Makers of car and aircraft panels want to join thin aluminium sheets without rivets, spatter or a hole left behind. We supply them with welding cells built to order. We need one that we can repeat: a six-axis robot carrying a refill friction stir spot welding head, with a stand for the work and a fence across the front. The building's walls close the other sides. We expect to sell 40 cells a year, for indoor factories with concrete floors.

Control cabinets and chiller are a separate order. They supply 400 V three-phase power and cooling water at 4 bar. Customers change worn welding tools themselves, and may later hang another tool on the arm. This is a premium machine, though buyers still compare prices. We are machine builders: 40 a year cannot pay for permanent moulds or dies, and two fitters build each cell.

| Need | Target |
|---|---|
| Payload at the flange | 200 kg |
| Tool flange | ISO 9409-1-125-6-M10 |
| Reach, vertical axis to wrist centre | at least 2.3 m |
| Speed of every arm axis | at least 80°/s |
| Repeatability at the weld | ±0.3 mm |
| Peak squeeze on the sheets | 30 kN |
| Peak sleeve and pin force | 15 kN and 10 kN |
| Peak spindle torque | 45 N m |
| Weld's distance from the sheet's edge | up to 240 mm |
| Opening to enter over flanges | at least 80 mm |
| Tool change, one person | 10 minutes |
| Height of the work | 700 to 950 mm |
| Gate opening | at least 1.5 m |
| Fence distances | ISO 13857 |
| Mass, without cabinets | at most 2.6 t |

# The design

**Two loads to keep apart**

The cell has a weight problem and a force problem. At full reach the payload hangs 2.62 m from the shoulder: 200 × 9.81 × 2.62 = 5.1 kN m. The weld needs 30 kN, about fifteen times the payload's weight.

**Keeping 30 kN out of the robot**

1. *The head closes its own force loop.* If the arm pressed the head onto a fixed anvil, 30 kN at 2.04 m from the shoulder would make 61 kN m. The shoulder drive peaks at 14 kN m. A C-shaped frame therefore carries the anvil under the sheets, and the arm carries only weight.

2. *The anvil moves and the spindle stays.* The robot sets the clamp on the top sheet, and the anvil rises up to 100 mm to meet the stack. A moving spindle would drag its own motor, two feed motors and the water hoses through that stroke.

3. *A screw drives the jaw.* A 1.5 kW servo, a 4:1 gearbox and a 5 mm lead give 4.9 × 4 × 2π / 0.005 = 24.6 kN before losses, rated at 21 kN. The 30 kN peak needs about 7 N m of the motor's 14.7. The screw holds 48 kN static. Rated, the jaw leaves 21 − 7 − 7 = 7 kN for the clamp; at the peaks, 30 − 15 − 10 = 5 kN.

4. *Pins carry the anvil arm.* The arm is 40 mm 42CrMo4 plate, held in the ram's fork by two hardened 20 mm pins 148 mm apart. Each takes 30 × 315 / 148 = 64 kN sideways, 66 kN with its share of the lift, or 105 MPa in double shear. The same couple pulls 30 × 320 / 211 / 2 = 23 kN on each upper runner, which is rated at 57 kN. The back plate is steel so that its M6 threads hold the rails.

**Three tools on one axis**

5. *Sleeve and pin get equal drives, one above the other.* Each has a 1 kW servo, a 2:1 belt and a hollow 5 mm screw: 9.5 × 2 × 2π / 0.005 = 23.9 kN before losses, limited to 15 and 10 kN. The spindle's frameless motor gives 45 N m peak. Sliding keys pass it inward; the inner pair sees about 31 MPa.

6. *The tools twist in.* Clamp, sleeve and pin each have a 45° bayonet, and one screw holds the anvil. Water reaches the clamp holder through sealed ports, so no hose comes off at a change.

**Holding the head at arm's length**

7. *Links of 1,150 and 1,225 mm.* With the lower arm at its 76° limit, reach is 285 + 1,116 + 1,250 = 2,651 mm. The lower arm is a hollow iron box with 16 mm walls, which resists twist as well as bending.

8. *A gas spring helps the shoulder.* Payload and links need about 11.4 kN m at full reach (the links' share is an estimate), and the drive is rated at 5.6. A counterweight 0.5 m behind the axis would have to weigh about 1.7 t to give the same help as the spring. The spring gives 32.6 kN on a 250 mm lever, or 8.1 kN m, and leaves 3.3.

9. *The wrist motors sit at the elbow.* At the wrist, three 10 kg motors would add 370 N m to the elbow, nearly half of its spare torque. The price is a tube, a shaft and four bevel pairs.

| Axis | Ratio | Drive / reducer, N m | Load | Speed |
|---|---|---|---|---|
| Swing | 188 | 4,000 / 4,000 | no weight | 95°/s |
| Shoulder | 193 | 5,600 / 7,000 | 5,300 at worst, estimated | 90°/s |
| Elbow | 171 | 4,800 / 4,900 | 3,950, estimated | 95°/s |
| Roll | 142 | 1,300 / 1,400 | 200 kg up to 0.66 m off axis | 120°/s |
| Bend | 142 | 1,300 / 1,300 | 200 kg up to 0.66 m off axis | 120°/s |
| Twist | 81 | 700 / 700 | 200 kg up to 0.36 m off axis | 190°/s |

The roll reducer runs on taper rollers good for 6,850 N m of tilt, about twice the estimated static load.

10. *Shims set the twist axis' bevels.* With 0.1 mm of backlash in each of its three pairs, they add 0.05 mm of play at the clamp's tip, 365 mm from the flange's axis, after the 81:1 reducer.

**Turning without tearing the leads**

11. The arm's harness rises through a pipe in the swing axis, 70 mm wide at its grommets, then hangs in loops at shoulder and elbow. The head's leads and hoses lie coiled on the floor, with about 3 m to draw out. A sliding stop lets the swing axis use half a turn each way.

**Work and people**

12. Two welded stands hold the sheets at 825 mm. They bolt to a 700 kg ground plate with a grid of threads for other stands. The gate has two leaves and a guard lock.

**Making 40 a year**

- Base, turret, lower arm, elbow housing, wrist body and bend member: sand-cast iron, with drafted walls and 4 mm of stock on machined faces. Forearm and side cover: cast aluminium.
- Gear case, motor plate and the head's side plates: milled aluminium, because patterns for such plain shapes would not pay.
- Spindles, gears and most shafts: turned; sliding surfaces and gear teeth are hardened, bearing seats ground.
- Flat covers, brackets and stop plates: laser cut. Floor and fixture plates: plasma cut.
- Stands and fence: sawn tube, welded.
- Top housing: sintered nylon, since it carries nothing.
- Bought: motors, reducers, bevel gears, bearings, screws, rails, gas spring, locks and mesh.

**Order of assembly and service**

1. Join base, swing reducer and turret, and bolt them to the anchored floor plate.
2. Fit the shoulder drive, the lower arm and the empty gas spring; charge the spring with the arm upright. Vent it before removal.
3. Hang the elbow, then add the wrist gears, motors and forearm.
4. Build and shim the wrist aside. Funnels guide its splines home.
5. Build the head on its back plate: jaw, spindle, side plates, then the jaw's motor. Mount it, and twist in pin, sleeve and clamp; the anvil follows them.
6. Set up stands and fence, lay the cables, and test the stop circuit.

**Check against the brief**

| Target | Verdict |
|---|---|
| Payload 200 kg | to be tested: the shoulder's worst hold is 5,300 of 5,600 N m, on estimated masses; weigh the links and repeat the sum first |
| Flange | met: six M10 on 125 mm, 80 mm pilot, 10 mm dowel |
| Reach 2.3 m | met, 2.65 m |
| Speed 80°/s | met, 90°/s on the slowest axis, except in the last 10° of axes 1 to 3, which are slowed to 15°/s |
| Repeatability | to be tested, once the play of reducers and gears is added to the bevels' 0.05 mm |
| Squeeze 30 kN | drive met; frame to be tested, at an estimated 230 MPa by the pins, where fatigue is still to be worked out |
| Sleeve 15 kN, pin 10 kN | met by the drives; not shown for hot tools, whose tips bear 430 MPa (sleeve) and 360 (pin) |
| Spindle 45 N m | met by the motor; not shown for the tools: alone, the sleeve would see 400 MPa of shear and the pin 1,090, so work out their shares and limit the pin's |
| 240 mm from the edge | met, 272 mm at the ram |
| Opening 80 mm | met, 100 mm |
| Tool change | to be tested |
| Work height | met, 825 mm |
| Gate 1.5 m | met, about 1.74 m with both leaves folded back |
| ISO 13857 | missed |
| Mass 2.6 t | estimated at 2.3 t, to be weighed |
| Concrete floor | not shown: the floor plate takes eight M20 anchors; work out their pull, and ask the buyer for the slab's thickness and strength |
| Price | not costed; needs quotes for castings and bought parts |

**Weak spots**

- The fence leaves 300 mm open below, enough to crawl under. Its mesh openings of up to 51 mm call for about 850 mm behind them, but the safety board stops the head 500 mm away. It needs a lower panel, finer mesh, and more height or distance before use.
- Pin, sleeve, lower clamp and anvil are O1 tool steel, which softens at welding heat. All four must change to a hot-work steel before hot trials, and be tested in it.
- The jaw frame opens by an estimated 2.2 mm at 30 kN. The servo can follow the distance but not the tilt, which must be calculated before release, and the anvil arm stiffened or the anvil's face angled to suit.
- The hard stops cannot take a blow at full speed, so the safety board slows axes 1 to 3 over their last 10°. The cabinets' order must ask for this.
- The head is estimated at 140 to 160 kg, which leaves little for additions.

design.py (build123d, millimetres) builds the pieces and their assembly, and ends with product, the parts list, where each made piece names the folder of its shop programs. Its other words: bodies: what moves as one, the first standing still; joins: how the copies of a body hold; joints: a tree, each at 0 in the pose drawn; loops: pins that close a linkage; couples: gears, screws, belts and cables; followers: pushed along until they touch; cables: drawn only; order: each copy with the way it comes from, and how far; show: about six seconds of the product at work; stands: false if it is held, hung or bolted down; mounted: what a wall, door or bench holds; pushed: stays until it is moved on; digs: goes into the ground; yearly: how many are made in a year; spec: the ratings, loads, sizes and flows of such a product; drives: what moves each axis; tools: tool points with their payload; tolerances: datums, sizes and fits that matter, by piece. Part 1 of 6:

FILE: design.py
"""Six-axis 200 kg arm with a refill friction stir spot welding head, its fixture and its fence."""

import math
from bisect import bisect
from collections import namedtuple
from functools import cache
from itertools import accumulate

from build123d import *


# ---------------------------------------------------------------- axes and pose
# Link frames: x forward, y to the robot's left, z up. Elsewhere right and left are as seen from the gates.
SHOULDER_X, SHOULDER_Z, LOWER_ARM, ELBOW_Z, FOREARM, FLANGE_X = 285, 650, 1150, 250, 1225, 250
SWING, LEAN, DROOP = 3.5, 12, 40
SHOULDER_RANGE = (-60, 76)  # from upright
ELBOW_RANGE = (-120, 86)  # from a right angle, where this housing meets the lower arm
TOOL_X, TOOL_Z = 450, 365  # the clamp's tip, ahead of and below the flange
FLOOR_PLATE, ANCHOR_PCD = (790, 700, 40), 430  # holes for eight M20 floor anchors lie under the base's hollow

# ---------------------------------------------------------------- standard parts
PITCH = {3: 0.5, 4: 0.7, 5: 0.8, 6: 1, 8: 1.25, 10: 1.5, 12: 1.75, 16: 2, 20: 2.5}
CLEARANCE = {3: 3.4, 4: 4.5, 5: 5.5, 6: 6.6, 8: 9, 10: 11, 12: 13.5, 16: 17.5, 20: 22}
TAP_DRILL = {3: 2.5, 4: 3.3, 5: 4.2, 6: 5, 8: 6.8, 10: 8.5, 12: 10.2, 16: 14, 20: 17.5}
COUNTERBORE = {4: 8, 5: 10, 6: 11, 8: 15, 10: 18, 12: 20, 16: 26, 20: 40}
HEAD = {3: 5.5, 4: 7, 5: 8.5, 6: 10, 8: 13, 10: 16, 12: 18, 16: 24, 20: 30}
HEX_KEY = {3: 2.5, 4: 3, 5: 4, 6: 5, 8: 6, 10: 8, 12: 10, 16: 14, 20: 17}
PRESS, SNUG, PLAY = 0.03, 0.012, 0.05  # interference of a press fit and of a bearing's seat; running clearance
SLIP = 0.008  # clearance round an outer ring that a shoulder locates, so that only the inner ring's fit takes from the bearing's play
PILOT_PLAY, BOND, FLOAT = 0.2, 0.1, 0.5  # a spigot in a milled seat; a bonded seat; end play of a sawn shaft or a floating bearing
DOWEL_GRIP = 0.015  # a dowel that nothing shuts in sits in a hole reamed this far under its size
DOWEL_SLOT = 2  # where something else sets a dowel's distance, it lies in a slot this much longer than wide
KEY_PLAY = 0.08  # of a feather key in the keyway that it slides in, DIN 6885 D10
LIP, SEAL_GRIP = 0.8, 0.3  # how far a seal's lip is drawn into its shaft, and its rubber rim into its bore
NIP = 0.4  # a clamped ring stands this far out of its seat, so that its cover bears on the ring alone
MARK_D = 4  # zero marks: a notch and a witness hole, in line when the axis is homed
PORT_THREAD = 18  # how deep a grease port is tapped
STOCK, LEAD_IN = 4, 0.8  # machining stock on castings; chamfer at a milled seat's mouth
SPOT_FACE, PLATE_EDGE = 2, 1  # under a screw's head on a cast skin; chamfer round the top of a plasma-cut plate
BEARINGS = {"6008": (40, 68, 15), "6010": (50, 80, 16), "6012": (60, 95, 18), "6203": (17, 40, 12), "6805": (25, 37, 7), "6811": (55, 72, 9), "6812": (60, 78, 10),
            "6816": (80, 100, 10), "6903": (17, 30, 7), "7205": (25, 52, 15), "NKIA5902": (15, 28, 18), "RB9016": (90, 130, 16), "ZKLF2068": (20, 68, 28)}

Key = namedtuple("Key", "width height length floor z")  # floor: the radius of its pocket's floor
Motor = namedtuple("Motor", "square flange pilot pcd m shaft reach key length")
MAIN_MOTOR = Motor(180, 18, 114.3, 200, 12, 35, 79, 10, 240)  # 5.5 kW, axes 1 to 3
WRIST_MOTOR = Motor(130, 12, 110, 145, 8, 22, 58, 6, 195)  # 1.8 kW, axes 4 to 6
JAW_MOTOR = Motor(100, 10, 95, 115, 6, 24, 45, 8, 175)  # 1.5 kW
FEED_MOTOR = Motor(80, 8, 70, 90, 6, 19, 40, 6, 140)  # 1 kW, sleeve and pin

# A reducer's z runs from its output face toward its input. All six are bought
Reducer = namedtuple("Reducer", "flange pilot carrier length front back case_pcd case_n case_m out_pcd out_n out_m bore")
R1 = Reducer(470, 390, 330, 120, 35, 70, 435, 16, 12, 270, 12, 16, 130)
R2 = Reducer(395, 345, 290, 160, 30, 65, 370, 16, 12, 230, 12, 16, 56)
R3 = Reducer(325, 280, 235, 125, 25, 55, 302, 16, 12, 180, 12, 16, 56)
R4 = Reducer(260, 215, 170, 100, 50, 75, 238, 12, 8, 135, 12, 10, 80)
R5 = Reducer(222, 186, 150, 80, 48, 64, 204, 12, 8, 120, 8, 10, 30)
R6 = Reducer(186, 150, 110, 68, 32, 47, 168, 12, 8, 84, 8, 8, 25)
RING_PINS, SPIGOT = 24, 4  # pins drawn in a reducer's ring, simplified; depth of the pilot on its output
OUTPUT_DOWELS = {R5: 12, R6: 10}  # two in each of these outputs, whose screws alone would slip at peak torque
STOP_PIN, BUFFER, BUFFER_GRIP, OVERRUN = (40, 90), (56, 24), 1, 2  # a hardened pin and its polyurethane buffer; the stops lie 2 degrees past the ranges
STOP_PLATE_T, STOP_REBATE, STOP_RIM, STOP_TAIL = 20, 10, 8, 36  # a stop plate is rebated over its reducer's flange; a lug's back runs out over so many degrees

# ---------------------------------------------------------------- base and turret
BASE_L, BASE_W, BASE_T, DECK_Z, DECK_UNDER = 750, 640, 40, 170, 135
BASE_BOLTS = [(sx * x, sy * y) for x, y in ((328, 222), (278, 272)) for sx in (1, -1) for sy in (1, -1)]
PANEL_X, PANEL_Z, PANEL_LEAN, PANEL = -362, 98, 3, (276, 112, 5)  # connector panel at the rear
PANEL_SCREWS = [(x, y) for x in (-128, 0, 128) for y in (-47, 47)]
BASE_EARTH = (-335, 178)
SOCKETS, SIGNAL_D, SIGNAL_FLANGE = [(-62, 0), (100, 0)], 27, 40  # power and signals
POWER_FLANGE, POWER_HOLES, POWER_CUTOUT, POWER_HOOD = (140, 43, 28), (130, 32), (108, 35), (120, 43, 76)  # heavy-duty connector, size 24B
HOOD_LOCKS, HOOD_EAR = [(66, 0), (-66, 0)], (144, 16, 8)  # its hood is locked by two screws
DRAIN_ANGLE, DRAIN_Z, DRAIN_R, DRAIN_DEPTH, DRAIN_THREAD = 60, 148, 245, 158, 24  # grease outlet of axis 1
SLIDER, SLIDER_AT, SLIDER_TRAVEL, SLIDER_PLAY = (60, 110, 24), (-285, 150), 63, 0.4  # floating stop of axis 1, in a pocket whose ends take the blow
KEEPER, KEEPER_SCREWS = (100, 280, 6), [(x, y) for x in (-40, 40) for y in (-100, 0, 100)]  # the pocket's lid
DOG_W, DOG_T, DOG_REACH = 50, 15, 305
BOARD_X = 39
BOARD, BOARD_HOLES, BOARD_GAP, BOARD_PLUG = (90, 64, 1.6), [(x, y) for x in (-40, 40) for y in (-27, 27)], 8, 30  # encoder battery
CELL_PLUS_X, CELL_Y, CELL_PEGS = -34, 14, [(2.75, 6), (49.25, -6)]  # two AA holders, and their fixing holes
PIPE_D, PIPE_BORE, PIPE_TOP, SEAL_D = 90, 78, 384, 110  # cable pipe through axis 1
SWING_MODULE, SWING_TEETH, SWING_GEAR_PCD = 3, (79, 21), 125
SWING_MOTOR_X, SWING_MOTOR_Z, ROOM_Z = -SWING_MODULE * sum(SWING_TEETH) / 2, 376, 340
RIM_Z, CENTRE_GEAR_Z = DECK_Z + R1.back, DECK_Z + R1.length + 12
ARM_Y = -70  # both carriers meet the lower arm in this plane
TURRET_HUB, TURRET_WALL, SHOULDER_MOTOR_Y = 444, 24, 125
HUB_FLAT = 4  # a flat on each hub, which the casting stands on when it is milled
TURRET_ROWS = [(262, 110, 335, -52, 140, 3, 0), (385, 78, 385, -55, 165, 3.5, 0), (455, 74, 436, -40, 152, 3.5, 0),
               (560, 74, 484, -22, 122, 3.5, 0), (680, 90, 480, -16, 104, 3.5, 0), (800, 150, 420, -14, 90, 3.5, 0)]
TURRET_PORTS, SHOULDER_PORTS = [(-70, 140), (-70, -140), (40, -150)], [(155, 0), (0, -155), (0, 155)]  # grease ports

# ---------------------------------------------------------------- lower arm and balancer
ARM_MID, ARM_WALL, ARM_FLOOR_Y, ARM_OUT_Y = -115, 16, -105, -185
ARM_ENDS = dict(start=(205, "z"), end=(160, "z"))
ARM_ROWS = [(z, x0, x1, y0, y1, 3.6, ARM_MID) for z, x0, x1, y0, y1 in (
    (-205, -205, 205, -178, -72), (40, -203, 204, -178, -72), (260, -160, 172, -180, -62), (480, -124, 146, -177, -34),
    (700, -110, 136, -174, -26), (900, -116, 132, -176, -57), (1030, -142, 146, -178, -72), (1120, -159, 159, -178, -72), (1310, -160, 160, -178, -72))]
ARM_HUBS = [(0, R2, 280), (LOWER_ARM, R3, 224)]  # height, reducer, opening under the cover
STOP_RADII, STOP_PAD_Y, STOP_BOSS, ARM_MARK_Y = (245, 212), -57, 88, -90  # the stop pins of axes 2 and 3, and the zero marks
ARM_MARKS = [(0, ARM_ENDS["start"][0]), (LOWER_ARM, ARM_ENDS["end"][0])]  # height, and the radius of the rim
COVER_RIM, COVER_T, ARM_PORT = 22, 4, 32
ARM_LUG = (140, 192, 290, 350)  # on the front edge: from, to, bottom, top
WINDOW_AT, WINDOW_D, WINDOW_Y = (12, 600), 100, -22
CLAMP_PADS, CLAMP_PAD_SCREWS = [(-98, 260), (-72, 830)], [(0, 16), (0, -16)]
BALANCER_Y, BALANCER_LOW, BALANCER_HIGH, BOSS_Y = -245, -305, 700, -205  # its pins, below and above axis 2
PIN_D, PIN_DEPTH, PIN_PCD, EYE_W = 40, 60, 62, 50
BRACKET_REACH, BRACKET_HEEL, BRACKET_OUT, BRACKET_W, BRACKET_T = 150, 20, 260, 60, 5
SLEEVE_D, CONDUIT_D, HOSE_AT = 64, 50, (162, 236)  # dress pack, and where it lies along a bracket

# ---------------------------------------------------------------- elbow; x along the forearm
ELBOW_HUB, ELBOW_MOTOR_Y, ELBOW_PORTS = 350, 85, [(0, 124), (-124, 0), (0, -124)]
ELBOW_ROWS = [(40, -140, 150, -16, 76, 3, 0), (130, -112, 160, -60, 98, 3, 0), (200, -30, 160, -104, 112, 3.5, 0),
              (270, 50, 160, -122, 124, 3.5, 0), (350, 104, 160, -132, 132, 3.5, 0)]
COLLAR_X, PLATE_X, CASE_X, CASE_WALL_X, CASE_FACE_X = 130, 170, 190, 243, 275
WRIST_MODULE, WRIST_TEETH, WRIST_MOTOR_ANGLE, GEAR_W = 2.5, (80, 40), 63.4, 18
WRIST_CENTRES = WRIST_MODULE * sum(WRIST_TEETH) / 2
BEND_GEAR_X, ROLL_GEAR_X, ROLL_GEAR_PCD = 195, 216, 92
CASE_R, CASE_W, CASE_TOP, CASE_CORNER = 138, 324, 230, 45
RIDGE_HOLES, RIDGE_X = [(55, 244), (-55, 244)], 155
CASE_DOWELS, CASE_DOWEL_DEPTH, CASE_STUD = [(144, 92), (-144, 92)], 12, (115, 212)
ROLL_FACE_X = CASE_FACE_X + R4.back
FOREARM_X, WRIST_X, FOREARM_D, FOREARM_BORE = 380, 880, 182, 160
ROOT_D, ROOT_PCD, ROOT_PILOT, WRIST_D, WRIST_PCD = 270, 240, 170, 212, 186
SPLINE_MODULE, SPLINE_PLAY, SPLINE_L, SPLINE_RELIEF = 1, 0.04, 34, 5  # involute splines; the broach runs out in a groove
SPLINE_LEAD, NECK_L, NECK_DEPTH, NECK_R = 0.5, 18, 2.5, 3  # the hob runs out in a neck with round corners
TUBE_TEETH, TUBE_WALL, SHAFT_TEETH = 40, 5, 18  # bend tube and twist shaft
TUBE_D, SHAFT_D = (SPLINE_MODULE * (teeth + 2) for teeth in (TUBE_TEETH, SHAFT_TEETH))
TUBE_BORE, SHAFT_BORE = (SPLINE_MODULE * (teeth - 1.2) for teeth in (TUBE_TEETH, SHAFT_TEETH))  # their sockets, before they are broached
TUBE_ENDS, SHAFT_ENDS = (328, FOREARM - 150), (PLATE_X + WRIST_MOTOR.reach, FOREARM - 200)
HUB_D, HUB_END, HUB_SEAL_X, CASE_DRAIN_X = 55 + SNUG, 376, 363, 215  # the bend gear's hub runs in the forearm's seal
HUB_BEARINGS = (CASE_X - BEARINGS["6812"][2], ROLL_FACE_X + 1)  # and on a bearing in the motor plate and one in the roll flange
TOP_SCREWS_X, BAR_SCREWS, GUARD_SCREWS = (212, 242, 262), (70, -70), (70, -70)
GUARD_L, GUARD_W, GUARD_WING, GUARD_SLOPE, GUARD_T = 400, 170, 165, 12, 2
BEAM_L, BEAM_W, BEAM_T, BEAM_R = 300, 120, 8, 10  # carries the guard and the retractor

# ---------------------------------------------------------------- wrist; origin at its centre
BODY_Y, CHEEK_Y, COVER_Y, NOSE_X, BARREL_X = 60, 64, -92, 56, 185
NECK_ROWS = [(x, -w, w, -h, h, 2.2, 0) for x, w, h in ((-335, 78, 78), (-260, 78, 77), (-190, 68, 64), (-135, 56, 53), (-90, 55, 51), (0, 55, 51), (NOSE_X, 52, 50))]
NECK_PORTS, NOSE_BORE, SEAT_X, BOSS_X = [(-150, 0), (-270, 0)], 80, (-84, -54), 72
BEND_ROWS = [(-70, -88, 100, -70, 70, 5, 0), (10, -88, 102, -70, 70, 5, 0), (70, -89, 104, -67, 67, 4.5, 0), (112, -90, 102, -68, 68, 4, 0),
             (140, -91, 98, -78, 78, 3, 0), (168, -91, 92, -90, 90, 2.1, 0), (180, -90, 90, -90, 90, 2, 0)]
BEND_RANGE, NECK_MARK_X = 125, -122
BEVEL_PORT, BARREL_PORT = (-12, 0, 51), (135, 0, 75)  # grease in from below and out on top, for the body's room and the bend member's
BEVEL_MODULE, INCLINE, APEX_Y = 2.5, 30, -130  # the inclined shaft crosses axis 5 at APEX_Y
BEVEL_BACKLASH, SHIM = 0.1, 0.5  # of a pair; a shim behind each small bevel sets it
INCLINE_L = -APEX_Y / math.sin(math.radians(INCLINE))
APEX_X = -APEX_Y / math.tan(math.radians(INCLINE))
Bevel = namedtuple("Bevel", "teeth cone face hub back bore shim", defaults=[0])  # back: from the apex to the hub's end, with its shim
BEVELS = {"Bend pinion": Bevel(28, 45, 12, 50, 54, 40 + SNUG - PRESS), "Bend bevel": Bevel(28, 45, 12, 50, 54, 25), "Twist pinion": Bevel(18, 45, 9, 21, 46, 14, SHIM),
          "Twist bevel": Bevel(18, 45, 9, 21, 32, 14, SHIM), "Cross pinion": Bevel(20, 30, 11, 21, 54, 14, SHIM), "Cross bevel": Bevel(20, 30, 11, 21, 58, 14, SHIM),
          "Flange pinion": Bevel(22, 15, 11, 20, 123, 14, SHIM), "Flange bevel": Bevel(22, 15, 11, 34, 112, 20)}
TRUNNION_PCD, TRUNNION_PILOT, BLOCK_S, BLOCK_W, BLOCK_SEAT_Y = 64, 52, (84, 137), 42, -112
BLOCK_SCREWS, BLOCK_DOWELS, COVER_DOWELS = [(x, y) for x in (100, 127) for y in (13, -13)], [(94, 0), (134, 0)], [(78, 53), (78, -53)]
BLOCK_PAD, BLOCK_PAD_W, BLOCK_DOWEL_DEPTH = (90, 132), 54, 7  # the seat that is milled for the shaft block
TAIL_Z, CROSS_BEARINGS = 126, (32, 64)  # the twist spindle's rear bearing, and those of the cross shaft
SIDE_COVER_SCREWS = [(-61, 0), (-30, 53), (-30, -53), (45, 55), (45, -55), (110, 46), (110, -46), (150, 44), (150, -44)]
TWIST_FACE_X = BARREL_X + R6.back
ISO_PCD, ISO_PILOT, ISO_D, ISO_DOWEL = 125, 80, 160, 10  # ISO 9409-1-125-6-M10

# ---------------------------------------------------------------- welding head; origin at the clamp's tip
PIN_TIP, SLEEVE_TIP, CLAMP_TIP, STROKE, JAW_STROKE = 6, 9, 18, 10, 100
HOLDER_Z, BAYONET_Z, RECEIVER_Z, NOSE_Z, BODY_Z, FEED_Z, DECK2_Z, HOOD_Z, TOP_Z = 62, 142, 130, 156, 270, 470, 564, 545, 659
WATER_ANGLES, WATER_Z, WATER_FLAT, TOMMY_ANGLE = (225, 315), 184, 64.5, 118  # the water ports lie midway between two flutes
CLAMP_PCD, WATER_PCD, RECEIVER_PCD, BODY_PCD = 29, 49, 102, 143
HEAD_W, BODY_BACK, SIDE_T = 156, -90, 15
BODY_SEAMS, SEAM, BODY_RECESS = (283, 448), 0.6, (-28, 44, 291, 332, 71)  # recess: from, to, bottom, top, floor
CARRIER_D, CARRIER_FLANGE, CARRIER_PCD, CARRIER_Z = 96, 130, 116, 460  # the upper bearing comes out at the top in its carrier
STATOR_D, STATOR_Z, ENCODER_D, ENCODER_Z, UPPER_BEARING_Z, LOWER_BEARING_Z = 130, (288, 388), 104, (402, 420), 436, 250
FEED_W, FEED_FLOOR, FEED_PILOT, FEED_MOTOR_X, FEED_BACK = 180, 28, 104, (-136, -223), (-180, -269)
MOTOR_RECESS, BELT_TAKE_UP, NUT_STRIP = 17, 2.5, (74, 14, 6)  # each feed motor slides this far both ways to tighten its belt
STAGE_Z = (FEED_Z + 12 + NIP, DECK2_Z + 12 + NIP)  # bearing seats of the sleeve's and the pin's feed
QUILL_D, QUILL_TOP, QUILL_PCD, NUT_PCD, RING_SHOULDERS = 68, 53, 60, 79, (98, 118)  # the shoulders that a crossed roller bearing's inner and outer ring may lie on
GUIDE_Z, STANDOFF, GUIDE_L, GUIDE_BUSH = 16 - NIP, (13, 25, 14), 30, (10, 14, 10)  # the torque arm's post: a shoulder screw on a steel hexagon
ARM_T = GUIDE_Z + STANDOFF[1] + GUIDE_L - STROKE - QUILL_TOP  # the torque arm stops under its guide screw's head, and its bush on the hexagon
THRUST_STACK = 3 * BEARINGS["7205"][2]  # two bearings in tandem take the plunge, and the third draws the tool back
BELT_PITCH, PULLEY_TEETH, BELT_Z = 5, (80, 40), (27, 42)  # HTD 5M
GROOVE_W, GROOVE_DEPTH, GROOVE_EDGE = 3.3, 2.2, 0.45
DECK_BOLTS = [(x, sy * y) for x, y in ((72, 72), (-72, 76), (-160, 74)) for sy in (1, -1)]
DECK_DOWELS, HOOD_SCREWS = [(-115, 76), (-115, -76)], [(x, sy * y) for x, y in ((78, 52), (-205, 74)) for sy in (1, -1)]
HOOD_W, HOOD_FRONT, HOOD_WALL, HOOD_RIDGE, HOOD_SLOPE, HOOD_WINDOW, HOOD_SEAM = 212, 100, 4, -85, 6, (-100, 626), 570
ADAPTER_X, BACK_X, RAIL_X, CARRIAGE_X, JAW_X, SCREW_X = -TOOL_X, -430, -405, -369, -350, -320
BACK_Z, BRIDGE_Z, GEARBOX_Z, JAW_MOTOR_Z = (90, 500), 535, 565, 655
THRUST_Z, THRUST_PCD, GEARBOX_PCD, GEARBOX_PILOT, JAW_RATIO, JAW_NUT_L = (515, 543), 53, 85, 50, 4, 50  # the jaw screw's bearing, gearbox and nut
STOOL_W, STRIP, STRIP_AT, STRIP_PLATE_T = 140, (28, 145, 30), (67, 727), 5  # the green terminal strip beside the jaw motor
ADAPTER_BOLTS = [(y, TOOL_Z + z) for y in (30, -30) for z in (112, -112)]
RAIL, RAIL_SEAT, RUNNER_W, RUNNER_L = (23, 23.6), 13.6, 48, 98  # size 25 roller guide, low runners; the height of its screws' seats
RAIL_Y, RAIL_HOLES, RUNNER_Z = 52, range(100, 491, 30), (139, 350)
RAIL_LAND, RUNNER_LAND = 3, 5  # raised lands that rails and runners are set against
LAND_EDGES = (RUNNER_W / 2 + 0.5 - RAIL_Y, RAIL_Y - RUNNER_W / 2)  # of the carriage; only the second bears on its runners
RUNNER_SCREWS, RUNNER_SINK = [(y, z) for y in (17.5, -17.5) for z in (17.5, -17.5)], 7
CARRIAGE_W, CARRIAGE_TOP, RAM_W, RAM_FRONT, RAM_Z = 152, 380, 90, -272, (-20, 375)
RAM_BOLTS, RAM_SINK, RAM_DOWELS = [(y, z) for y in (32, -32) for z in (230, 270, 310, 350)], 15, [(0, 235), (0, 305)]
TANG_TOP, TANG_PINS, TANG_BOLTS = 195, [(-318, 22), (-312, 170)], [(-316, 75), (-312, 120)]
SIDE_OUTLINE = [(BACK_X, BACK_Z[0]), (-340, BACK_Z[0]), (-340, 195), (-205, 335), (22, 335), (22, 400), (-45, FEED_Z), (-272, FEED_Z), (-272, BACK_Z[1]), (BACK_X, BACK_Z[1])]
SIDE_BACK_BOLTS, SIDE_DOWELS = ([((BACK_X + RAIL_X) / 2, z) for z in heights] for heights in ((135, 195, 305, 418, 470), (165, 444)))
SIDE_BODY_BOLTS, SIDE_PIN, BIG_PIN = [(-45, 358), (-45, 390), (-76, 390)], (-11, 376), 20
SIDE_STUD, SIDE_EARTH = (-360, 469), (-313, 398)
CLAMP_BLOCK, CLAMP_BLOCK_AT, CLAMP_BLOCK_SCREWS = (86, 50, 35), (-387, 270), [(30, 0), (-30, 0)]
SIDE_HOLES = [(-365, 140), (-365, 195), (-313, 285), (-313, 341), (-313, 455), (-255, 341), (-255, 398), (-255, 455), (-357, 421), (-375, 440)]  # spare, for cable ties
BRIDGE_BOLTS = [(x, sy * (HEAD_W + SIDE_T) / 2) for x in (-290, -335, -395) for sy in (1, -1)]
BRIDGE_DOWELS = [((BACK_X + RAIL_X) / 2, y) for y in (38, -38)]
JAW_T, JAW_FOOT, ANVIL_Z, ANVIL_EDGE, ADAPTER_H, STOP_T = 40, -255, -170, 5, 264, 15
THROAT_X, THROAT_R, JAW_BACK, JAW_SHOULDER = -335, 135, -535, 70
TANG_RADII = (50, 70)  # where the tang leaves the throat and the shoulder
JAW_SLOT, TENON_T, ANVIL_W = JAW_T + 6, 24, 40  # room for the arm in back plate and carriage; the arm's tip, which the anvil straddles
ANVIL_GAP = TENON_T + 2 * PLAY
JAW_HOLES = [(-440, -110, 130), (-282, -228, 104), (-385, -222, 52), (-335, -138, 44), (-168, -227, 78), (-80, -221, 64)]

# ---------------------------------------------------------------- fixture and fence; origin on axis 1
TABLE, TABLE_AT = (1830, 1220, 40), (-105, -1926)
STAND_AT, STAND_GAP, STAND_TOP, STAND_FOOT = (-28, -2360), 534, 778, (290, 180, 15)
FOOT_BOLTS = [(x, y) for x in (10, 190) for y in (-65, 65)]
BRACE, BRACE_FROM, BRACE_ANGLE, HOLDER = 40, 215, 30, (125, 200, 35)
TOGGLE_SCREWS = [(x, y) for x in (-12, 12) for y in (-15, 15)]
SHEET, SHEET_Y = (490, 290, 2), 60
POST, POST_H, POST_FOOT, FRAME, FRAME_Z, WIRE, MESH = 50, 1860, (250, 90, 10), 30, (300, 1800), 3, 50
GATE_POSTS, CORNER_GAP, PANEL_L, PANEL_ANGLE = [(-1020, -3123), (845, -3123)], 300, 2520, 45
GATE_L, GATE_OPEN, GATE_LEG, HINGE_Z, CLIP_Z = 890, (184, -2), 680, (500, 1720), (400, 1620)
LEG_PLATE, LEG_SCREWS, FOOT_ANCHORS = (90, 60, 4), [(30, 12), (-30, 12)], [(x, y) for x in (-100, 100) for y in (-24, 24)]
CRUSH_SLEEVE, CRUSH_HOLE = (6.4, 8), 8.2  # a sleeve round each of the leg's screws keeps the rail from being squeezed flat
BOLT_DROP, LOCK_REACH, LOCK_SCREWS = 70, 58, [(0, 45), (0, -45)]  # into a hole in the floor; from the lock's middle to its mouth


# ================================================================ features
ON_X, ON_Y, ON_SIDE = Plane.YZ, Plane.ZX, Plane.XZ  # z along +x, +y and -y
UPRIGHT = Plane((0, 0, 0), x_dir=(0, 0, 1), z_dir=(0, 1, 0))  # for bodies lofted upward and parted across y
CENTRE, CUT = [(0, 0)], Mode.SUBTRACT


def polar(r, angle):
    return r * math.cos(math.radians(angle)), r * math.sin(math.radians(angle))


def circle(pcd, count, start=0.0, about=(0, 0)):
    return [(about[0] + x, about[1] + y) for x, y in (polar(pcd / 2, start + 360 * k / count) for k in range(count))]


def shifted(points, x, y):
    return [(u + x, v + y) for u, v in points]


def moved_to(plane, *origin):
    return Plane(origin, x_dir=plane.x_dir, z_dir=plane.z_dir)


def radial(angle, z):
    """A plane whose z points outward from the Z axis at that angle and height; its y points up."""
    return Plane((0, 0, z), x_dir=(*polar(1, angle + 90), 0), z_dir=(*polar(1, angle), 0))


def steps(z, *runs):
    """One side of a turned profile, upward from z: (diameter, to), or ((diameter, diameter), to) for a cone."""
    points = []
    for d, to in runs:
        low, high = d if isinstance(d, tuple) else (d, d)
        points, z = points + [(low / 2, z), (high / 2, to)], to
    return points


def profile(outside, inside=None, edge=0.5, sharp=()):
    """The closed (r, z) outline of a turned piece, with a lead-in chamfer on each square outer corner but those at the sharp levels."""
    ring = outside + (inside or [(0, outside[0][1]), (0, outside[-1][1])])[::-1]
    ring = [Vector(p) for p, q in zip(ring, ring[1:] + ring[:1]) if math.dist(p, q) > 1e-6]
    points = []
    for a, b, c in zip(ring[-1:] + ring, ring, ring[1:] + ring[:1]):
        u, v = (b - a).normalized(), (c - b).normalized()
        square = edge and b.X > 0 and b.Y not in sharp and u.cross(v).Z > 0.999 and min((b - a).length, (c - b).length) > 2.2 * edge
        points += [b - u * edge, b + v * edge] if square else [b]
    return [(p.X, p.Y) for p in points]


def turn(outline, on=Plane.XY, mode=Mode.ADD, radius=0, corners=()):
    """Revolves an (r, z) outline about the plane's z; the corners listed get the radius."""
    with BuildSketch(Plane(on.origin, x_dir=on.x_dir, z_dir=-on.y_dir)) as half:
        Polygon(*outline, align=None)
        if corners:
            fillet([v for v in half.vertices() if any(math.dist((v.X, v.Y), outline[k]) < 1e-6 for k in corners)], radius)
    revolve(half.sketch, Axis(on.origin, on.z_dir), mode=mode)


def disc(d, z0, z1, on=Plane.XY, at=CENTRE, mode=Mode.ADD):
    with Locations(*[on.location * Pos(x, y, (z0 + z1) / 2) for x, y in at]):
        Cylinder(d / 2, abs(z1 - z0), mode=mode)


def bore(d, z0, z1, on=Plane.XY, at=CENTRE):
    disc(d, z0, z1, on, at, CUT)


def seat(d, z0, z1, on=Plane.XY, at=CENTRE):
    """A bore that centres something, with a lead-in at its mouth z0."""
    way = math.copysign(1, z1 - z0)
    for x, y in at:
        turn([(0, z0), (d / 2 + LEAD_IN, z0), (d / 2, z0 + way * LEAD_IN), (d / 2, z1), (0, z1)], Plane(on.location * Pos(x, y)), CUT)


def boss(d, z0, z1, on=Plane.XY, at=CENTRE, mode=Mode.ADD, draft=2):
    """A cast boss of diameter d at z1 that widens back to z0."""
    with Locations(*[on.location * Pos(x, y, (z0 + z1) / 2) * Rot(180 * (z1 < z0), 0, 0) for x, y in at]):
        Cone(d / 2 + abs(z1 - z0) * math.tan(math.radians(draft)), d / 2, abs(z1 - z0), mode=mode)


def block(x0, x1, y0, y1, z0, z1, on=Plane.XY, mode=Mode.ADD, radius=0, taper=0):
    """A box from z0 toward z1, with upright edges of that radius."""
    with BuildSketch(on.offset(z0)) as plan:
        with Locations(((x0 + x1) / 2, (y0 + y1) / 2)):
            RectangleRounded(abs(x1 - x0), abs(y1 - y0), radius) if radius else Rectangle(abs(x1 - x0), abs(y1 - y0))
    extrude(plan.sketch, amount=z1 - z0, taper=taper, mode=mode)


def prism(plan, z0, z1, on=Plane.XY, mode=Mode.ADD):
    extrude(plan.moved(on.offset(z0).location), amount=z1 - z0, dir=on.z_dir, mode=mode)


def rounded_outline(points, radius=0):
    with BuildSketch() as plan:
        Polygon(*points, align=None)
        if radius:
            fillet(plan.vertices(), radius)
    return plan.sketch


def wrapped(*circles):
    """The outline of a band drawn round circles (x, y, r), which are listed anticlockwise."""
    ends = []
    for (x0, y0, r0), (x1, y1, r1) in zip(circles, circles[1:] + circles[:1]):
        ends.append(math.degrees(math.atan2(y1 - y0, x1 - x0) - math.acos((r0 - r1) / math.hypot(x1 - x0, y1 - y0))))
    with BuildSketch() as plan:
        with BuildLine():
            for k, (x, y, r) in enumerate(circles):
                CenterArc((x, y), r, ends[k - 1], (ends[k] - ends[k - 1]) % 360)
                x1, y1, r1 = circles[(k + 1) % len(circles)]
                Line(*shifted([polar(r, ends[k])], x, y), *shifted([polar(r1, ends[k])], x1, y1))
        make_face()
    return plan.sketch


def tapped(m, at, z, depth, on=Plane.XY):
    """Blind threads from z, down if depth is negative, with the tap drill's run-on and point."""
    core, end = TAP_DRILL[m] / 2, abs(depth) + 2 * PITCH[m]
    with BuildPart(mode=Mode.PRIVATE) as hole:
        turn([(0, 0), (m / 2, 0), (m / 2, abs(depth)), (core, abs(depth)), (core, end), (0, end + 0.6 * core)])
    with Locations(*[on.location * Pos(x, y, z) * Rot(180 * (depth < 0), 0, 0) for x, y in at]):
        add(hole.part, mode=CUT)


def drilled(d, z0, z1, on=Plane.XY, at=CENTRE):
    """A blind hole from z0, with the drill's point past z1."""
    for x, y in at:
        turn([(0, z0), (d / 2, z0), (d / 2, z1), (0, z1 + math.copysign(0.3 * d, z1 - z0))], Plane(on.location * Pos(x, y)), CUT)


def clear(m, at, z0, z1, on=Plane.XY, head=None):
    """Clearance holes from z0 to z1, counterbored from z0 as far as the screw's head sinks."""
    bore(CLEARANCE[m], z0, z1, on, at)
    if head is not None:
        bore(COUNTERBORE[m], z0, head, on, at)


def slot_ends(at, angle=0):
    return circle(DOWEL_SLOT, 2, angle, at)


def dowel_slots(d, z0, z1, on, at, angle=0):
    """Slots that hold their dowels only across that direction."""
    with BuildSketch(on.offset(z0)) as slots:
        with Locations(*at):
            SlotCenterToCenter(DOWEL_SLOT, d + PLAY, rotation=angle)
    extrude(slots.sketch, amount=z1 - z0, mode=CUT)


def line_angle(a, b):
    return math.degrees(math.atan2(b[1] - a[1], b[0] - a[0]))


def dowel_holes(d, z0, z1, on=Plane.XY, at=()):
    """For two dowels that are pressed into the other piece: a slot along the line between them, and a reamed hole."""
    dowel_slots(d, z0, z1, on, at[:1], line_angle(*at))
    bore(d, z0, z1, on, at[1:])


def grease_port(at, z0, z1, on=Plane.XY):
    """A passage from z0 to z1, tapped M10 for its plug."""
    bore(TAP_DRILL[10], z0, z1, on, at)
    bore(10, z0, z0 + math.copysign(PORT_THREAD, z1 - z0), on, at)


def keyed_bore(motor, z0, z1):
    """A bore for the motor's shaft, with a DIN 6885 keyway toward +x."""
    bore(motor.shaft, z0, z1)
    block(0, motor.shaft / 2 + 3, -motor.key / 2, motor.key / 2, z0, z1, mode=CUT)


def flat(d, z0, z1):
    """The driving flat on a gear's seat, toward +y."""
    block(-d, d, d / 2 - 1.5, d, z0, z1, mode=CUT)


def hexagon(across, z0, z1, mode=Mode.ADD):
    with BuildSketch(Plane.XY.offset(z0)) as plan:
        RegularPolygon(across / 2, 6, major_radius=False)
    extrude(plan.sketch, amount=z1 - z0, mode=mode)


def flank(module, teeth, r, backlash):
    """Half of the angle that a 20 degree involute tooth spans at radius r."""
    involute = lambda angle: math.tan(angle) - angle
    base = module * teeth / 2 * math.cos(math.radians(20))
    return (math.pi / 2 - backlash / module) / teeth + involute(math.radians(20)) - involute(math.acos(min(base / r, 1)))


BACKLASH = 0.15


def cut_teeth(module, teeth, z0, z1, backlash=BACKLASH):
    """Hobs a blank from z0 to z1; the first tooth points to +x."""
    r = module * teeth / 2
    foot, edges = max(r - 0.95 * module, r * math.cos(math.radians(20))), []
    side = lambda radius, k, way, more=0: polar(radius, 360 * k / teeth + way * math.degrees(flank(module, teeth, radius, backlash) + more / radius))
    knee = lambda k, way: side(r - 1.1 * module, k, way, 2 * module / teeth)
    root = lambda k, way: side(r - 1.25 * module, k, way, (0.14 + 3.3 / teeth) * module)
    for k in range(teeth):
        edges += [Edge.make_three_point_arc(side(foot, k, way), side(r, k, way), side(r + 1.1 * module, k, way)) for way in (-1, 1)]
        edges += [Edge.make_line(knee(k, way), end) for way in (-1, 1) for end in (root(k, way), side(foot, k, way))]
        edges += [Edge.make_line(side(r + 1.1 * module, k, -1), side(r + 1.1 * module, k, 1)), Edge.make_line(root(k, 1), root(k + 1, -1))]
    prism(Face(Wire.make_circle(r + 2 * module), [Wire(edges)]), z0 - 0.1, z1 + 0.1, mode=CUT)


def neck_starts(length):
    return SPLINE_L, length - SPLINE_L - NECK_L


def splined_shaft(teeth, length, inside=0):
    """Drawn bar or tube with a lead-in, a spline and a neck at each end."""
    d, tip = SPLINE_MODULE * (teeth + 2), SPLINE_MODULE * (teeth + 2) - 2 * SPLINE_LEAD
    with BuildPart() as shaft:
        turn(profile(steps(0, ((tip, d), SPLINE_LEAD), (d, length - SPLINE_LEAD), ((d, tip), length)), steps(0, (inside, length)), 0))
        with BuildSketch(Plane.XZ):
            with Locations(*[(d / 2 - NECK_DEPTH + NECK_R, start + NECK_L / 2) for start in neck_starts(length)]):
                SlotOverall(NECK_L, 2 * NECK_R, rotation=90)
        revolve(axis=Axis.Z, mode=CUT)
        for start in (0, length - SPLINE_L - NECK_R):
            cut_teeth(SPLINE_MODULE, teeth, start, start + SPLINE_L + NECK_R, SPLINE_PLAY)
    return shaft.part


def socket_section(teeth):
    """What the broach cuts for a spline; the first gap points to +x."""
    radii = [SPLINE_MODULE * (teeth / 2 + h) for h in (-0.7, -0.3, 0.2, 0.7, 1.2)]
    side = [(r, math.degrees(flank(SPLINE_MODULE, teeth, r, 0))) for r in radii]
    return [polar(r, 360 * k / teeth + a) for k in range(teeth) for r, a in [(r, -a) for r, a in side] + side[::-1]]


def spline_socket(teeth, z0, z1):
    prism(rounded_outline(socket_section(teeth)), z0, z1, mode=CUT)


def case_holes(r):
    return circle(r.case_pcd, r.case_n, 180 / r.case_n)


def output_holes(r):
    return circle(r.out_pcd, r.out_n, 180 / r.out_n)


def output_dowels(r):
    return circle(r.out_pcd, 2)


def motor_holes(motor, about=(0, 0)):
    return circle(motor.pcd, 4, 45, about)


# ================================================================ sculpted bodies
def section(x, y0, y1, z0, z1, n, mid, slope, side):
    """The outline across X at x: y0 to y1 wide at height mid, z0 to z1 high. n: 2 an ellipse, 3 full, 6 nearly square; (above, below) if they differ. Both halves lean in from mid by slope, the draft."""
    y, half, edges = (y0 + y1) / 2, (y1 - y0) / 2, []
    for high, power in zip((z1 - mid, z0 - mid), n if isinstance(n, tuple) else (n, n)):
        if abs(high) < 1e-6:
            edges.append(Edge.make_line((x, y1, mid), (x, y0, mid)))
            continue
        lean = min(slope * abs(high), 0.6 * half)
        turns = [k * math.pi / 400 for k in range(401)]
        rise = [abs(math.sin(t)) ** (2 / power) if 0 < k < 400 else 0 for k, t in enumerate(turns)]
        fine = [Vector(x, y + (half - lean * r) * math.copysign(abs(math.cos(t)) ** (2 / power), math.cos(t)), mid + high * r) for t, r in zip(turns, rise)]
        run = [0, *accumulate((b - a).length for a, b in zip(fine, fine[1:]))]
        spots = [(bisect(run, s := run[-1] * k / 12) - 1, s) for k in range(1, 12)]
        points = [fine[0], *(fine[i] + (fine[i + 1] - fine[i]) * ((s - run[i]) / (run[i + 1] - run[i])) for i, s in spots), fine[-1]]
        ways = [Vector(0, -lean, way * high).normalized() * (run[-1] / 12) for way in (1, -1)]
        edges.append(Edge.make_spline(points, ways, parameters=list(range(13)), scale=False))
    return Wire([edges[side < 0], Edge.make_line((x, y0, mid), (x, y1, mid))] if side else edges)


def rounded(s, depth, how):
    """Rows that close the end s over depth: a "dome", a barrel about "y" or "z" (which narrows at its tip, for draft), or "flat" with an edge of that radius."""
    x, y0, y1, z0, z1, n, mid = s
    y, out = (y0 + y1) / 2, []
    for f in (0.12, 0.2, 0.3, 0.4, 0.5, 0.6, 0.7, 0.8, 0.87, 0.93, 0.97, 0.99, 1):
        fy, fz = {"dome": (f, f), "y": (1, f), "z": (f, 1 - (1 - f) ** 4 * 1.3), "flat": (1, 1)}[how]
        edge = abs(depth) * (1 - f) * (how == "flat")
        out.append((x + depth * (1 - math.sqrt(1 - f * f)), y + (y0 - y) * fy + edge, y + (y1 - y) * fy - edge, mid + (z0 - mid) * fz + edge, mid + (z1 - mid) * fz - edge, n, mid))
    return out


def even(rows):
    """Rows at even steps, on curves that pass through the given ones and never overshoot them: a loft through uneven sections bulges."""
    flat = [(*r[:5], *(r[5] if isinstance(r[5], tuple) else (r[5], r[5])), r[6]) for r in rows]
    steps = [math.hypot(b[0] - a[0], max(abs(v - u) for u, v in zip(a[1:5], b[1:5]))) for a, b in zip(flat, flat[1:])]
    rates = [[(v - u) / h for u, v in zip(a, b)] for a, b, h in zip(flat, flat[1:], steps)]
    slopes = [rates[0], *([2 * p * q / (p + q) if p * q > 0 else 0 for p, q in zip(a, b)] for a, b in zip(rates, rates[1:])), rates[-1]]
    out, count = [], min(max(round(sum(steps) / 15), 20), 40)
    for i in range(count):
        s, k = i * sum(steps) / (count - 1), 0
        while k < len(steps) - 1 and s > steps[k]:
            s, k = s - steps[k], k + 1
        t, h = s / steps[k], steps[k]
        r = [(1 + 2 * t) * (1 - t) ** 2 * a + t * (1 - t) ** 2 * h * p + t * t * (3 - 2 * t) * b + t * t * (t - 1) * h * q for a, b, p, q in zip(flat[k], flat[k + 1], slopes[k], slopes[k + 1])]
        out.append((*r[:5], (r[5], r[6]), r[7]))
    return out


def laid(rows, wall, start, end, past):
    rows = [(*r[:5], r[5] if len(r) > 5 else 2.5, r[6] if len(r) > 6 else (r[3] + r[4]) / 2) for r in rows]
    if wall:
        slope = lambda k, i: (rows[min(k + 1, len(rows) - 1)][i] - rows[max(k - 1, 0)][i]) / (rows[min(k + 1, len(rows) - 1)][0] - rows[max(k - 1, 0)][0])
        rows = [(r[0], *(r[i] + wall * math.hypot(1, slope(k, i)) * (1 if i % 2 else -1) for i in range(1, 5)), *r[5:]) for k, r in enumerate(rows)]
    for way, how in ((1, start), (-1, end)):
        first, rest = (rows[0], rows[1:]) if way > 0 else (rows[-1], rows[-2::-1])
        first = (first[0] + way * (wall if how else -past * bool(wall)), *first[1:])
        rows = ((rounded(first, way * max(how[0] - wall, 1), how[1]) if how else [first]) + rest)[::way]
    return even(rows)


def body(rows, wall=0.0, start=None, end=None, side=0, past=1.0, draft=1.5, at=Plane.XY):
    """A smooth solid along X through rows (x, y0, y1, z0, z1, n, mid); n and mid may be left off; mid = z0 (a flat bottom) is for solid bodies with square or dome ends only.
    start, end: (depth, "dome", "y", "z" or "flat") closes that end inside the first or last x, round or with an edge radius, and the next row lies further in than depth; None cuts it square and leaves it open.
    With wall: the room inside, which runs past an open end. side: 1 or -1 gives only what lies above or below mid; a room then reaches 1 past it, so that a half shell is the one less the other. at: where X, Y and Z lie."""
    rows = [(*r[:6], r[6] - side * bool(wall)) for r in laid(rows, wall, start, end, past)]
    near = [(rows[max(k - 1, 0)], rows[min(k + 1, len(rows) - 1)]) for k in range(len(rows))]
    steep = [min(math.hypot(1, max(abs(b[1] - a[1]), abs(b[2] - a[2])) / (b[0] - a[0])), 4) for a, b in near]
    return Solid.make_loft([at * section(*r, math.tan(math.radians(draft)) * s, side) for r, s in zip(rows, steep)])


# ================================================================ bought parts
@cache
def make_screw(m, length):
    with BuildPart() as screw:
        turn(steps(-length, ((0, m - 1), -length), ((m - 1, m), 0.5 - length), (m, 0), (HEAD[m], 0.9 * m), ((HEAD[m], HEAD[m] - 0.2 * m), m))[1:] + [(0, m), (0, -length)])
        hexagon(HEX_KEY[m], m, 0.45 * m, CUT)
    return screw.part


def make_set_screw(m, length):
    with BuildPart() as screw:
        turn(profile(steps(-length, (m, 0))))
        hexagon(m / 2, 0, -0.4 * length, CUT)
    return screw.part


def make_ring(inside, outside, length, edge=0.3):
    """Dowels, spacers, washers, seals, caps and the like."""
    with BuildPart() as ring:
        turn(profile(steps(0, (outside, length)), steps(0, (inside, length)), edge))
    return ring.part


def make_o_ring(inside, cord):
    with BuildPart() as ring:
        Torus((inside + cord) / 2, cord / 2)
    return ring.part


def make_bearing_ring(name, outer):
    """The outer ring carries the seals and the row of balls or rollers, which is drawn as a rib in the inner ring's track."""
    d, big, w = BEARINGS[name]
    bolted = name.startswith("ZKLF")  # its thick outer ring is screwed down
    track, land, rim = (d + share * (big - d - 22 * bolted) for share in (0.18, 0.32, 0.7))
    corner = 1 if big - d > 25 else 0.3
    with BuildPart() as ring:
        if outer:
            turn(profile(steps(0, (big, w)), steps(0, (rim, 0.5), (land + 0.1, 0.3 * w), (track + 0.1, 0.7 * w), (land + 0.1, w - 0.5), (rim, w)), corner))
            if bolted:
                clear(6, circle(THRUST_PCD, 4), 0, w)
        else:
            turn(profile(steps(0, (land, 0.3 * w - 0.03), (track, 0.7 * w + 0.03), (land, w)), steps(0, (d, w)), corner))
    return ring.part


def motor_stations(motor):
    """Where the frame and the brake end, behind the flange's face."""
    return -round(0.62 * motor.length), -round(0.82 * motor.length)


def motor_plug(motor):
    """Height of the power plug over the axis, and the places of the power and the encoder plug along it."""
    return motor.square / 2 + 16, motor_stations(motor)[0] + 20, 15 - motor.length


def motor_section(motor):
    a, b = motor.square / 2 - 1, motor.pcd / math.sqrt(2) - motor.square / 2 - 1.2 * HEAD[motor.m]
    return rounded_outline([(a, -b), (a, b), (b, a), (-b, a), (-a, b), (-a, -b), (-b, -a), (b, -a)], 4)


def make_motor_frame(motor):
    a, back = motor.square / 2, motor_stations(motor)[0]
    with BuildPart() as frame:
        block(-a, a, -a, a, 0, -motor.flange, radius=motor.m)
        prism(motor_section(motor), -motor.flange, back)
        disc(motor.pilot, 0, 3)
        block(-16, 16, a - 2, motor_plug(motor)[0], back + 4, back + 36, radius=4)  # power socket
        bore(motor.shaft + PLAY, back, 3)
        bore(0.5 * motor.square + 1, back + 14, -motor.flange - 6)
        clear(motor.m, motor_holes(motor), 0, -motor.flange)
    return frame.part


def make_motor_rotor(motor):
    back, brake = motor_stations(motor)
    with BuildPart() as rotor:
        turn(profile(steps(brake - 12, (motor.shaft, back + 14 + PLAY), (0.5 * motor.square, -motor.flange - 6 - PLAY), (motor.shaft, motor.reach))))
        block(0, motor.shaft / 2 + 2.5, -motor.key / 2, motor.key / 2, 14, motor.reach - 2)  # key
    return rotor.part


def make_motor_brake(motor):
    back, brake = motor_stations(motor)
    with BuildPart() as housing:
        prism(motor_section(motor), back, brake + 4)
        disc(0.8 * motor.square, brake + 4, brake)
        bore(motor.shaft + 1, back, brake)
    return housing.part


def encoder_d(motor):
    return min(0.8 * motor.square, 104)


def make_motor_encoder(motor):
    brake, d = motor_stations(motor)[1], encoder_d(motor)
    with BuildPart() as cap:
        turn(profile(steps(-motor.length, (d, brake)), edge=0), radius=6, corners=[0])
        disc(20, 0, d / 2 + 16, moved_to(ON_Y, 0, 0, motor_plug(motor)[2]))  # encoder socket
        bore(motor.shaft + 1, brake, brake - 13)
    return cap.part


def seal_station(r):
    return r.back + 9


def make_reducer_case(r):
    """The ring with its pins, its flange and a groove for the O-ring."""
    groove, pilot = seal_station(r), r.pilot - PILOT_PLAY
    with BuildPart() as case:
        turn(profile(steps(6, (pilot, r.front), (r.flange, r.back), (pilot, groove - 2), (r.pilot - 4.8, groove + 2), (pilot, r.length)),
                     steps(6, (r.carrier + 14, 14), (r.carrier + 2 * PLAY, r.length))))
        disc(r.carrier / 24, 0.38 * r.length + PLAY, 0.74 * r.length - PLAY, at=circle(r.carrier, RING_PINS))
        clear(r.case_m, case_holes(r), r.front, r.back)
        bore(MARK_D, r.front, r.back, at=[polar(r.flange / 2, 0 if r is R4 else 270)])
        if r is R5:  # an end wall carries the input's tail
            turn(profile(steps(r.length - 1, (r.pilot - 2, r.length + 4)), steps(r.length - 1, (r.carrier + 2, r.length + 1), (r.bore + PLAY, r.length + 4))))
            bore(20, r.length, r.length + 4, at=circle(r.out_pcd, r.out_n, 180 / r.out_n + DROOP))
    return case.part

def make_reducer_carrier(r):
    """Output plate, two lobed discs half a turn apart, and back plate; the discs' eccentric motion is left out."""
    lobes, lift = RING_PINS - 1, r.carrier / 110
    mean = r.carrier / 2 - r.carrier / 48 - lift - 0.5
    with BuildPart() as carrier:
        turn(profile(steps(0, (r.carrier - PILOT_PLAY, SPIGOT + 1), (r.carrier, 0.38 * r.length), (max(0.6 * r.carrier, r.bore + 20), 0.74 * r.length), (r.carrier, r.length))))
        for z, start in ((0.41, 0), (0.575, 180)):
            with BuildSketch(Plane.XY.offset(z * r.length)):
                with BuildLine():
                    Spline([polar(mean + lift * (-1) ** k, start + 180 * k / lobes) for k in range(2 * lobes)], periodic=True)
                make_face()
            extrude(amount=0.135 * r.length)
        if r is R5:  # bolted through, and centred by a spigot
            disc(NOSE_BORE - 2 * PLAY, -SPIGOT, 0)
            clear(r.out_m, output_holes(r), r.length, 0, head=r.length - 16)
        else:
            tapped(r.out_m, output_holes(r), 0, 2 * r.out_m)
        if r in OUTPUT_DOWELS:
            bore(OUTPUT_DOWELS[r] - DOWEL_GRIP, 0, OUTPUT_DOWELS[r], at=output_dowels(r))
        bore(r.bore + PLAY, -SPIGOT, r.length)
        bore(r.bore + 8, 0.5 * r.length - 3 - PLAY, 0.5 * r.length + 3 + PLAY)
    return carrier.part


def input_shank(r, start, end):
    """A reducer's input part inside the carrier, with the collar that locates it."""
    return steps(start, (r.bore, 0.5 * r.length - 3), (r.bore + 7, 0.5 * r.length + 3), (r.bore, end))


def make_input_sleeve(r, inside, flange, top, pilot, pcd, m):
    with BuildPart() as sleeve:
        turn(profile(input_shank(r, 4, r.length + 2) + steps(r.length + 2, (flange, top), (pilot, top + 5)), steps(4, (inside, top + 5))))
        bore(m, r.length + 2, top, at=circle(pcd, 6))
    return sleeve.part


def make_input_gear(r, motor_face):
    with BuildPart() as gear:
        turn(profile(input_shank(r, 20, motor_face - 16)))
        keyed_bore(MAIN_MOTOR, motor_face - MAIN_MOTOR.reach - 1, motor_face)
    return gear.part


def make_input_shaft(r, d, start, end):
    """Its bevel's seat runs from start to end, outside the reducer."""
    with BuildPart() as shaft:
        if start < 0:
            turn(profile(steps(start, (d + PRESS, end)) + input_shank(r, end, r.length + 4)))
        else:
            turn(profile(input_shank(r, 8, start) + steps(start, (d + PRESS, end))))
        flat(d, start, end)
    return shaft.part


def bevel_toe(b):
    """From the apex to the gear's front face."""
    cone = math.radians(b.cone)
    far = BEVEL_MODULE * b.teeth / 2 / math.sin(cone)
    return (far * math.cos(cone) + 1.2 * BEVEL_MODULE * math.sin(cone)) * (far - b.face) / far


def make_bevel(name):
    """A straight bevel gear with its apex at the origin and a flat in its bore. A pinion has a tooth toward +x, its mate a gap."""
    b, m = BEVELS[name], BEVEL_MODULE
    cone, r = math.radians(b.cone), m * b.teeth / 2
    far, virtual = r / math.sin(cone), b.teeth / math.cos(cone)
    heel = lambda h, k=1.0: (k * (r + h * math.cos(cone)), k * (far * math.cos(cone) - h * math.sin(cone)))
    side = [(heel(h)[0] / heel(h)[1], math.degrees(flank(m, virtual, m * virtual / 2 + h, BEVEL_BACKLASH / 2)) / math.cos(cone)) for h in (-1.2 * m, -0.5 * m, 0, 0.5 * m, 1.05 * m)]
    tooth = [(s, -a) for s, a in side] + side[::-1]
    start, toe = 0 if "pinion" in name else 180 / b.teeth, (far - b.face) / far
    with BuildPart() as gear:
        for z in (heel(m, toe)[1] - 1, heel(-2 * m)[1] + 1):
            with BuildSketch(Plane.XY.offset(z)):
                Polygon(*[polar(s * z, start + a + 360 * k / b.teeth) for k in range(b.teeth) for s, a in tooth], align=None)
        loft(ruled=True)
        turn([(0, bevel_toe(b)), heel(-1.2 * m, toe), heel(m, toe), heel(m), heel(-2 * m), (0, heel(-2 * m)[1])], mode=Mode.INTERSECT)
        disc(b.hub, heel(0)[1], b.back - b.shim)
        with BuildSketch():
            Circle(b.bore / 2)
            with Locations((0, 1.5 * b.bore - 1.5)):
                Rectangle(b.bore, 2 * b.bore, mode=CUT)
        extrude(amount=b.back, mode=CUT)
    return gear.part


def balancer_ends():
    x, z = polar(BALANCER_HIGH, 90 - LEAN)
    return (SHOULDER_X, SHOULDER_Z + BALANCER_LOW), (SHOULDER_X + x, SHOULDER_Z + z)


VALVE_PORT = Plane((-50, 0, -87), x_dir=(0, 1, 0), z_dir=(-1, 0, 0))
GAS_ROOM, PISTON_PORTS = (-690, -300), circle(58, 4)  # the gas passes through the piston, so that it pushes on the rod's section alone


def make_balancer_cylinder():
    """Gas spring, from its upper eye downward. It goes on its pins empty and is then charged with nitrogen to 160 bar, arm upright; it is vented before it comes off."""
    with BuildPart() as cylinder:
        turn(profile(steps(-735, (90, -700), (84, -150), (92, -105), (50, -40)), edge=2))
        block(-50, 50, -36, 36, -112, -62, radius=8)
        disc(104, -EYE_W / 2, EYE_W / 2, ON_Y)
        bore(PIN_D, -EYE_W, EYE_W, ON_Y)
        bore(45 + PLAY, -735, GAS_ROOM[0])
        bore(70 + PLAY, *GAS_ROOM)
        bore(5, GAS_ROOM[1], VALVE_PORT.origin.Z + 4)
        bore(5, 0, VALVE_PORT.origin.X, VALVE_PORT)
        bore(10, 0, -10, VALVE_PORT)
    return cylinder.part


def make_charging_valve():
    """With its cap on; its core is left out."""
    with BuildPart() as valve:
        turn(profile(steps(-8, (10, 0), (11, 22)), steps(-8, (5, 16), (0, 22))))
        hexagon(14, 0, 6)
        bore(5, 0, 6)
    return valve.part


def make_balancer_rod():
    piston = BALANCER_HIGH - BALANCER_LOW - 688
    with BuildPart() as rod:
        turn(profile(steps(30, (45, piston), (70, piston + 60))))
        bore(6, piston, piston + 60, at=PISTON_PORTS)
        disc(96, -EYE_W / 2, EYE_W / 2, ON_Y)
        bore(PIN_D, -EYE_W, EYE_W, ON_Y)
    return rod.part


GLAND_L = 30


def power_screws(about=(0, 0)):
    return shifted([(sx * POWER_HOLES[0] / 2, sy * POWER_HOLES[1] / 2) for sx in (1, -1) for sy in (1, -1)], *about)


def signal_screws(about=(0, 0)):
    return circle(SIGNAL_FLANGE + 2, 4, 45, about)


def make_power_socket():
    """A bulkhead housing with its frame of six modules, one for each motor."""
    (length, width, high), half = POWER_FLANGE, POWER_HOOD[0] / 2
    with BuildPart() as socket:
        block(-length / 2, length / 2, -width / 2, width / 2, 0, 4, radius=4)
        block(-half, half, -width / 2, width / 2, 4, high, radius=4)
        block(1 - POWER_CUTOUT[0] / 2, POWER_CUTOUT[0] / 2 - 1, 1 - POWER_CUTOUT[1] / 2, POWER_CUTOUT[1] / 2 - 1, -22, 0, radius=2)
        block(-HOOD_EAR[0] / 2, HOOD_EAR[0] / 2, -HOOD_EAR[1] / 2, HOOD_EAR[1] / 2, 4, high, radius=4)
        block(-52, 52, -16, 16, 10, high, mode=CUT, radius=2)
        block(44, 52, 8, 16, 10, high)  # coding key
        tapped(6, HOOD_LOCKS, high, -14)
        clear(4, power_screws(), 0, 4)
    return socket.part


def make_power_plug():
    """Its hood, lying along x with the cable's gland at x = 0."""
    length, width, high = POWER_HOOD
    with BuildPart() as plug:
        turn(profile(steps(0, (width - 3, GLAND_L + 1)), edge=2), ON_X)
        block(-length / 2, length / 2, -width / 2, width / 2, GLAND_L, GLAND_L + high, ON_X, radius=4)
        block(-HOOD_EAR[0] / 2, HOOD_EAR[0] / 2, -HOOD_EAR[1] / 2, HOOD_EAR[1] / 2, GLAND_L + high - HOOD_EAR[2], GLAND_L + high, ON_X, radius=4)
        block(-51, 51, -7, 15, GLAND_L + high, GLAND_L + high + 16, ON_X, radius=2)
        clear(6, HOOD_LOCKS, GLAND_L + high - HOOD_EAR[2], GLAND_L + high, ON_X)
    return plug.part


def make_signal_socket():
    half = SIGNAL_FLANGE / 2
    with BuildPart() as socket:
        block(-half, half, -half, half, 0, 4, radius=4)
        turn(profile(steps(-22, (SIGNAL_D - 1, 26))))
        bore(SIGNAL_D - 6, 10, 26)
        block(-1.5, 1.5, 8, 11, 10, 26)  # polarising key
        clear(4, signal_screws(), 0, 4)
    return socket.part


def make_stop_pin():
    """ISO 8735, with the thread that draws it out."""
    d, length = STOP_PIN
    with BuildPart() as pin:
        turn(profile(steps(-PIN_DEPTH, (d, length - PIN_DEPTH)), edge=1))
        tapped(20, CENTRE, length - PIN_DEPTH, -30)
    return pin.part


def make_hose_clamp(d):
    """A band round the hose, on a foot with one thread; the hose runs along y."""
    with BuildPart() as clamp:
        block(-14, 14, -20, 20, 0, 16)
        disc(d + 12, -20, 20, moved_to(ON_Y, 0, 0, d / 2 + 18))
        bore(d + 1, -20, 20, moved_to(ON_Y, 0, 0, d / 2 + 18))
        tapped(8, CENTRE, 0, 12)
    return clamp.part


RETRACTOR_SCREWS = [(-90, 0), (90, 0)]


def make_retractor(part):
    """The dress pack's spring unit, along x, on a foot with two threads."""
    on = moved_to(ON_X, 0, 0, 52)
    with BuildPart() as unit:
        if part == "tube":
            turn(profile(steps(-130, (76, 40), (92, 150)), edge=3), on)
            block(-110, 110, -14, 14, 0, 22)
            tapped(6, RETRACTOR_SCREWS, 0, 12)
        else:
            turn([(0, -180), (44, -180), (44, -130), (0, -130)], on, radius=34, corners=[1])
    return unit.part


def make_stator():
    with BuildPart() as stator:
        turn(profile(steps(STATOR_Z[0], (118, STATOR_Z[0] + 14), (STATOR_D - BOND, STATOR_Z[1])), steps(STATOR_Z[0], (84, STATOR_Z[1]))))
    return stator.part


def make_quill():
    """The feed's hollow ball screw, 68 x 5, with a seat for three thrust bearings."""
    with BuildPart() as quill:
        turn(profile(steps(-STROKE, (QUILL_D, QUILL_TOP - NIP)), steps(-STROKE, (45, QUILL_TOP - THRUST_STACK), (BEARINGS["7205"][1], QUILL_TOP - NIP))))
        tapped(4, circle(QUILL_PCD, 6, 30), QUILL_TOP - NIP, -10)
    return quill.part


def make_feed_nut():
    with BuildPart() as nut:
        turn(profile(steps(-5, (RING_SHOULDERS[0], 0), (90 + SNUG, 16), (90 - PLAY, 34)), steps(-5, (QUILL_D + PLAY, 34))))
        tapped(4, circle(NUT_PCD, 6), 34, -10)
    return nut.part


def pulley_d(teeth):
    return round(BELT_PITCH * teeth / math.pi - 1.14, 2)


def pulley_grooves(teeth):
    """The centres of their round floors."""
    return circle(pulley_d(teeth) - 2 * GROOVE_DEPTH + GROOVE_W, teeth)


def cut_grooves(teeth, z0, z1):
    """HTD 5M grooves: a round floor, parallel flanks and a rounded entry."""
    r = pulley_d(teeth) / 2
    with BuildSketch() as rim:
        Circle(r)
        with PolarLocations(r - GROOVE_DEPTH + GROOVE_W, teeth):
            SlotOverall(2 * GROOVE_W, GROOVE_W, mode=CUT)
        fillet([v for v in rim.vertices() if math.hypot(v.X, v.Y) > r - 0.01], GROOVE_EDGE)
    prism(Face(Wire.make_circle(r + 1), [rim.face().outer_wire()]), z0, z1, mode=CUT)


PULLEY_SET_SCREW = radial(180, BELT_Z[0] - 8)


def make_motor_pulley():
    d = pulley_d(PULLEY_TEETH[1])
    with BuildPart() as pulley:
        turn(profile(steps(BELT_Z[0] - 14, (38, BELT_Z[0] - 2), (d + 6, BELT_Z[0] - 0.5), (d, BELT_Z[1] + 0.5), (d + 6, BELT_Z[1] + 2)), edge=0))
        cut_grooves(PULLEY_TEETH[1], BELT_Z[0] - 0.5, BELT_Z[1] + 0.5)
        keyed_bore(FEED_MOTOR, 0, 50)
        bore(6, 0, 20, PULLEY_SET_SCREW)
    return pulley.part


def make_belt(x):
    """Its teeth are left off."""
    big, small = (pulley_d(teeth) / 2 for teeth in PULLEY_TEETH)
    with BuildPart() as belt:
        prism(wrapped((0, 0, big + 1.7), (x, 0, small + 1.7)), *BELT_Z)
        prism(wrapped((0, 0, big), (x, 0, small)), *BELT_Z, mode=CUT)
    return belt.part


def make_shoulder_screw(d, length, m, thread, head, high):
    """ISO 7379, standing on its shoulder."""
    with BuildPart() as screw:
        turn(profile(steps(-thread, (m, 0), (d, length), (head, length + high))))
        hexagon(d / 2, length + high, length + 0.4 * high, CUT)
    return screw.part
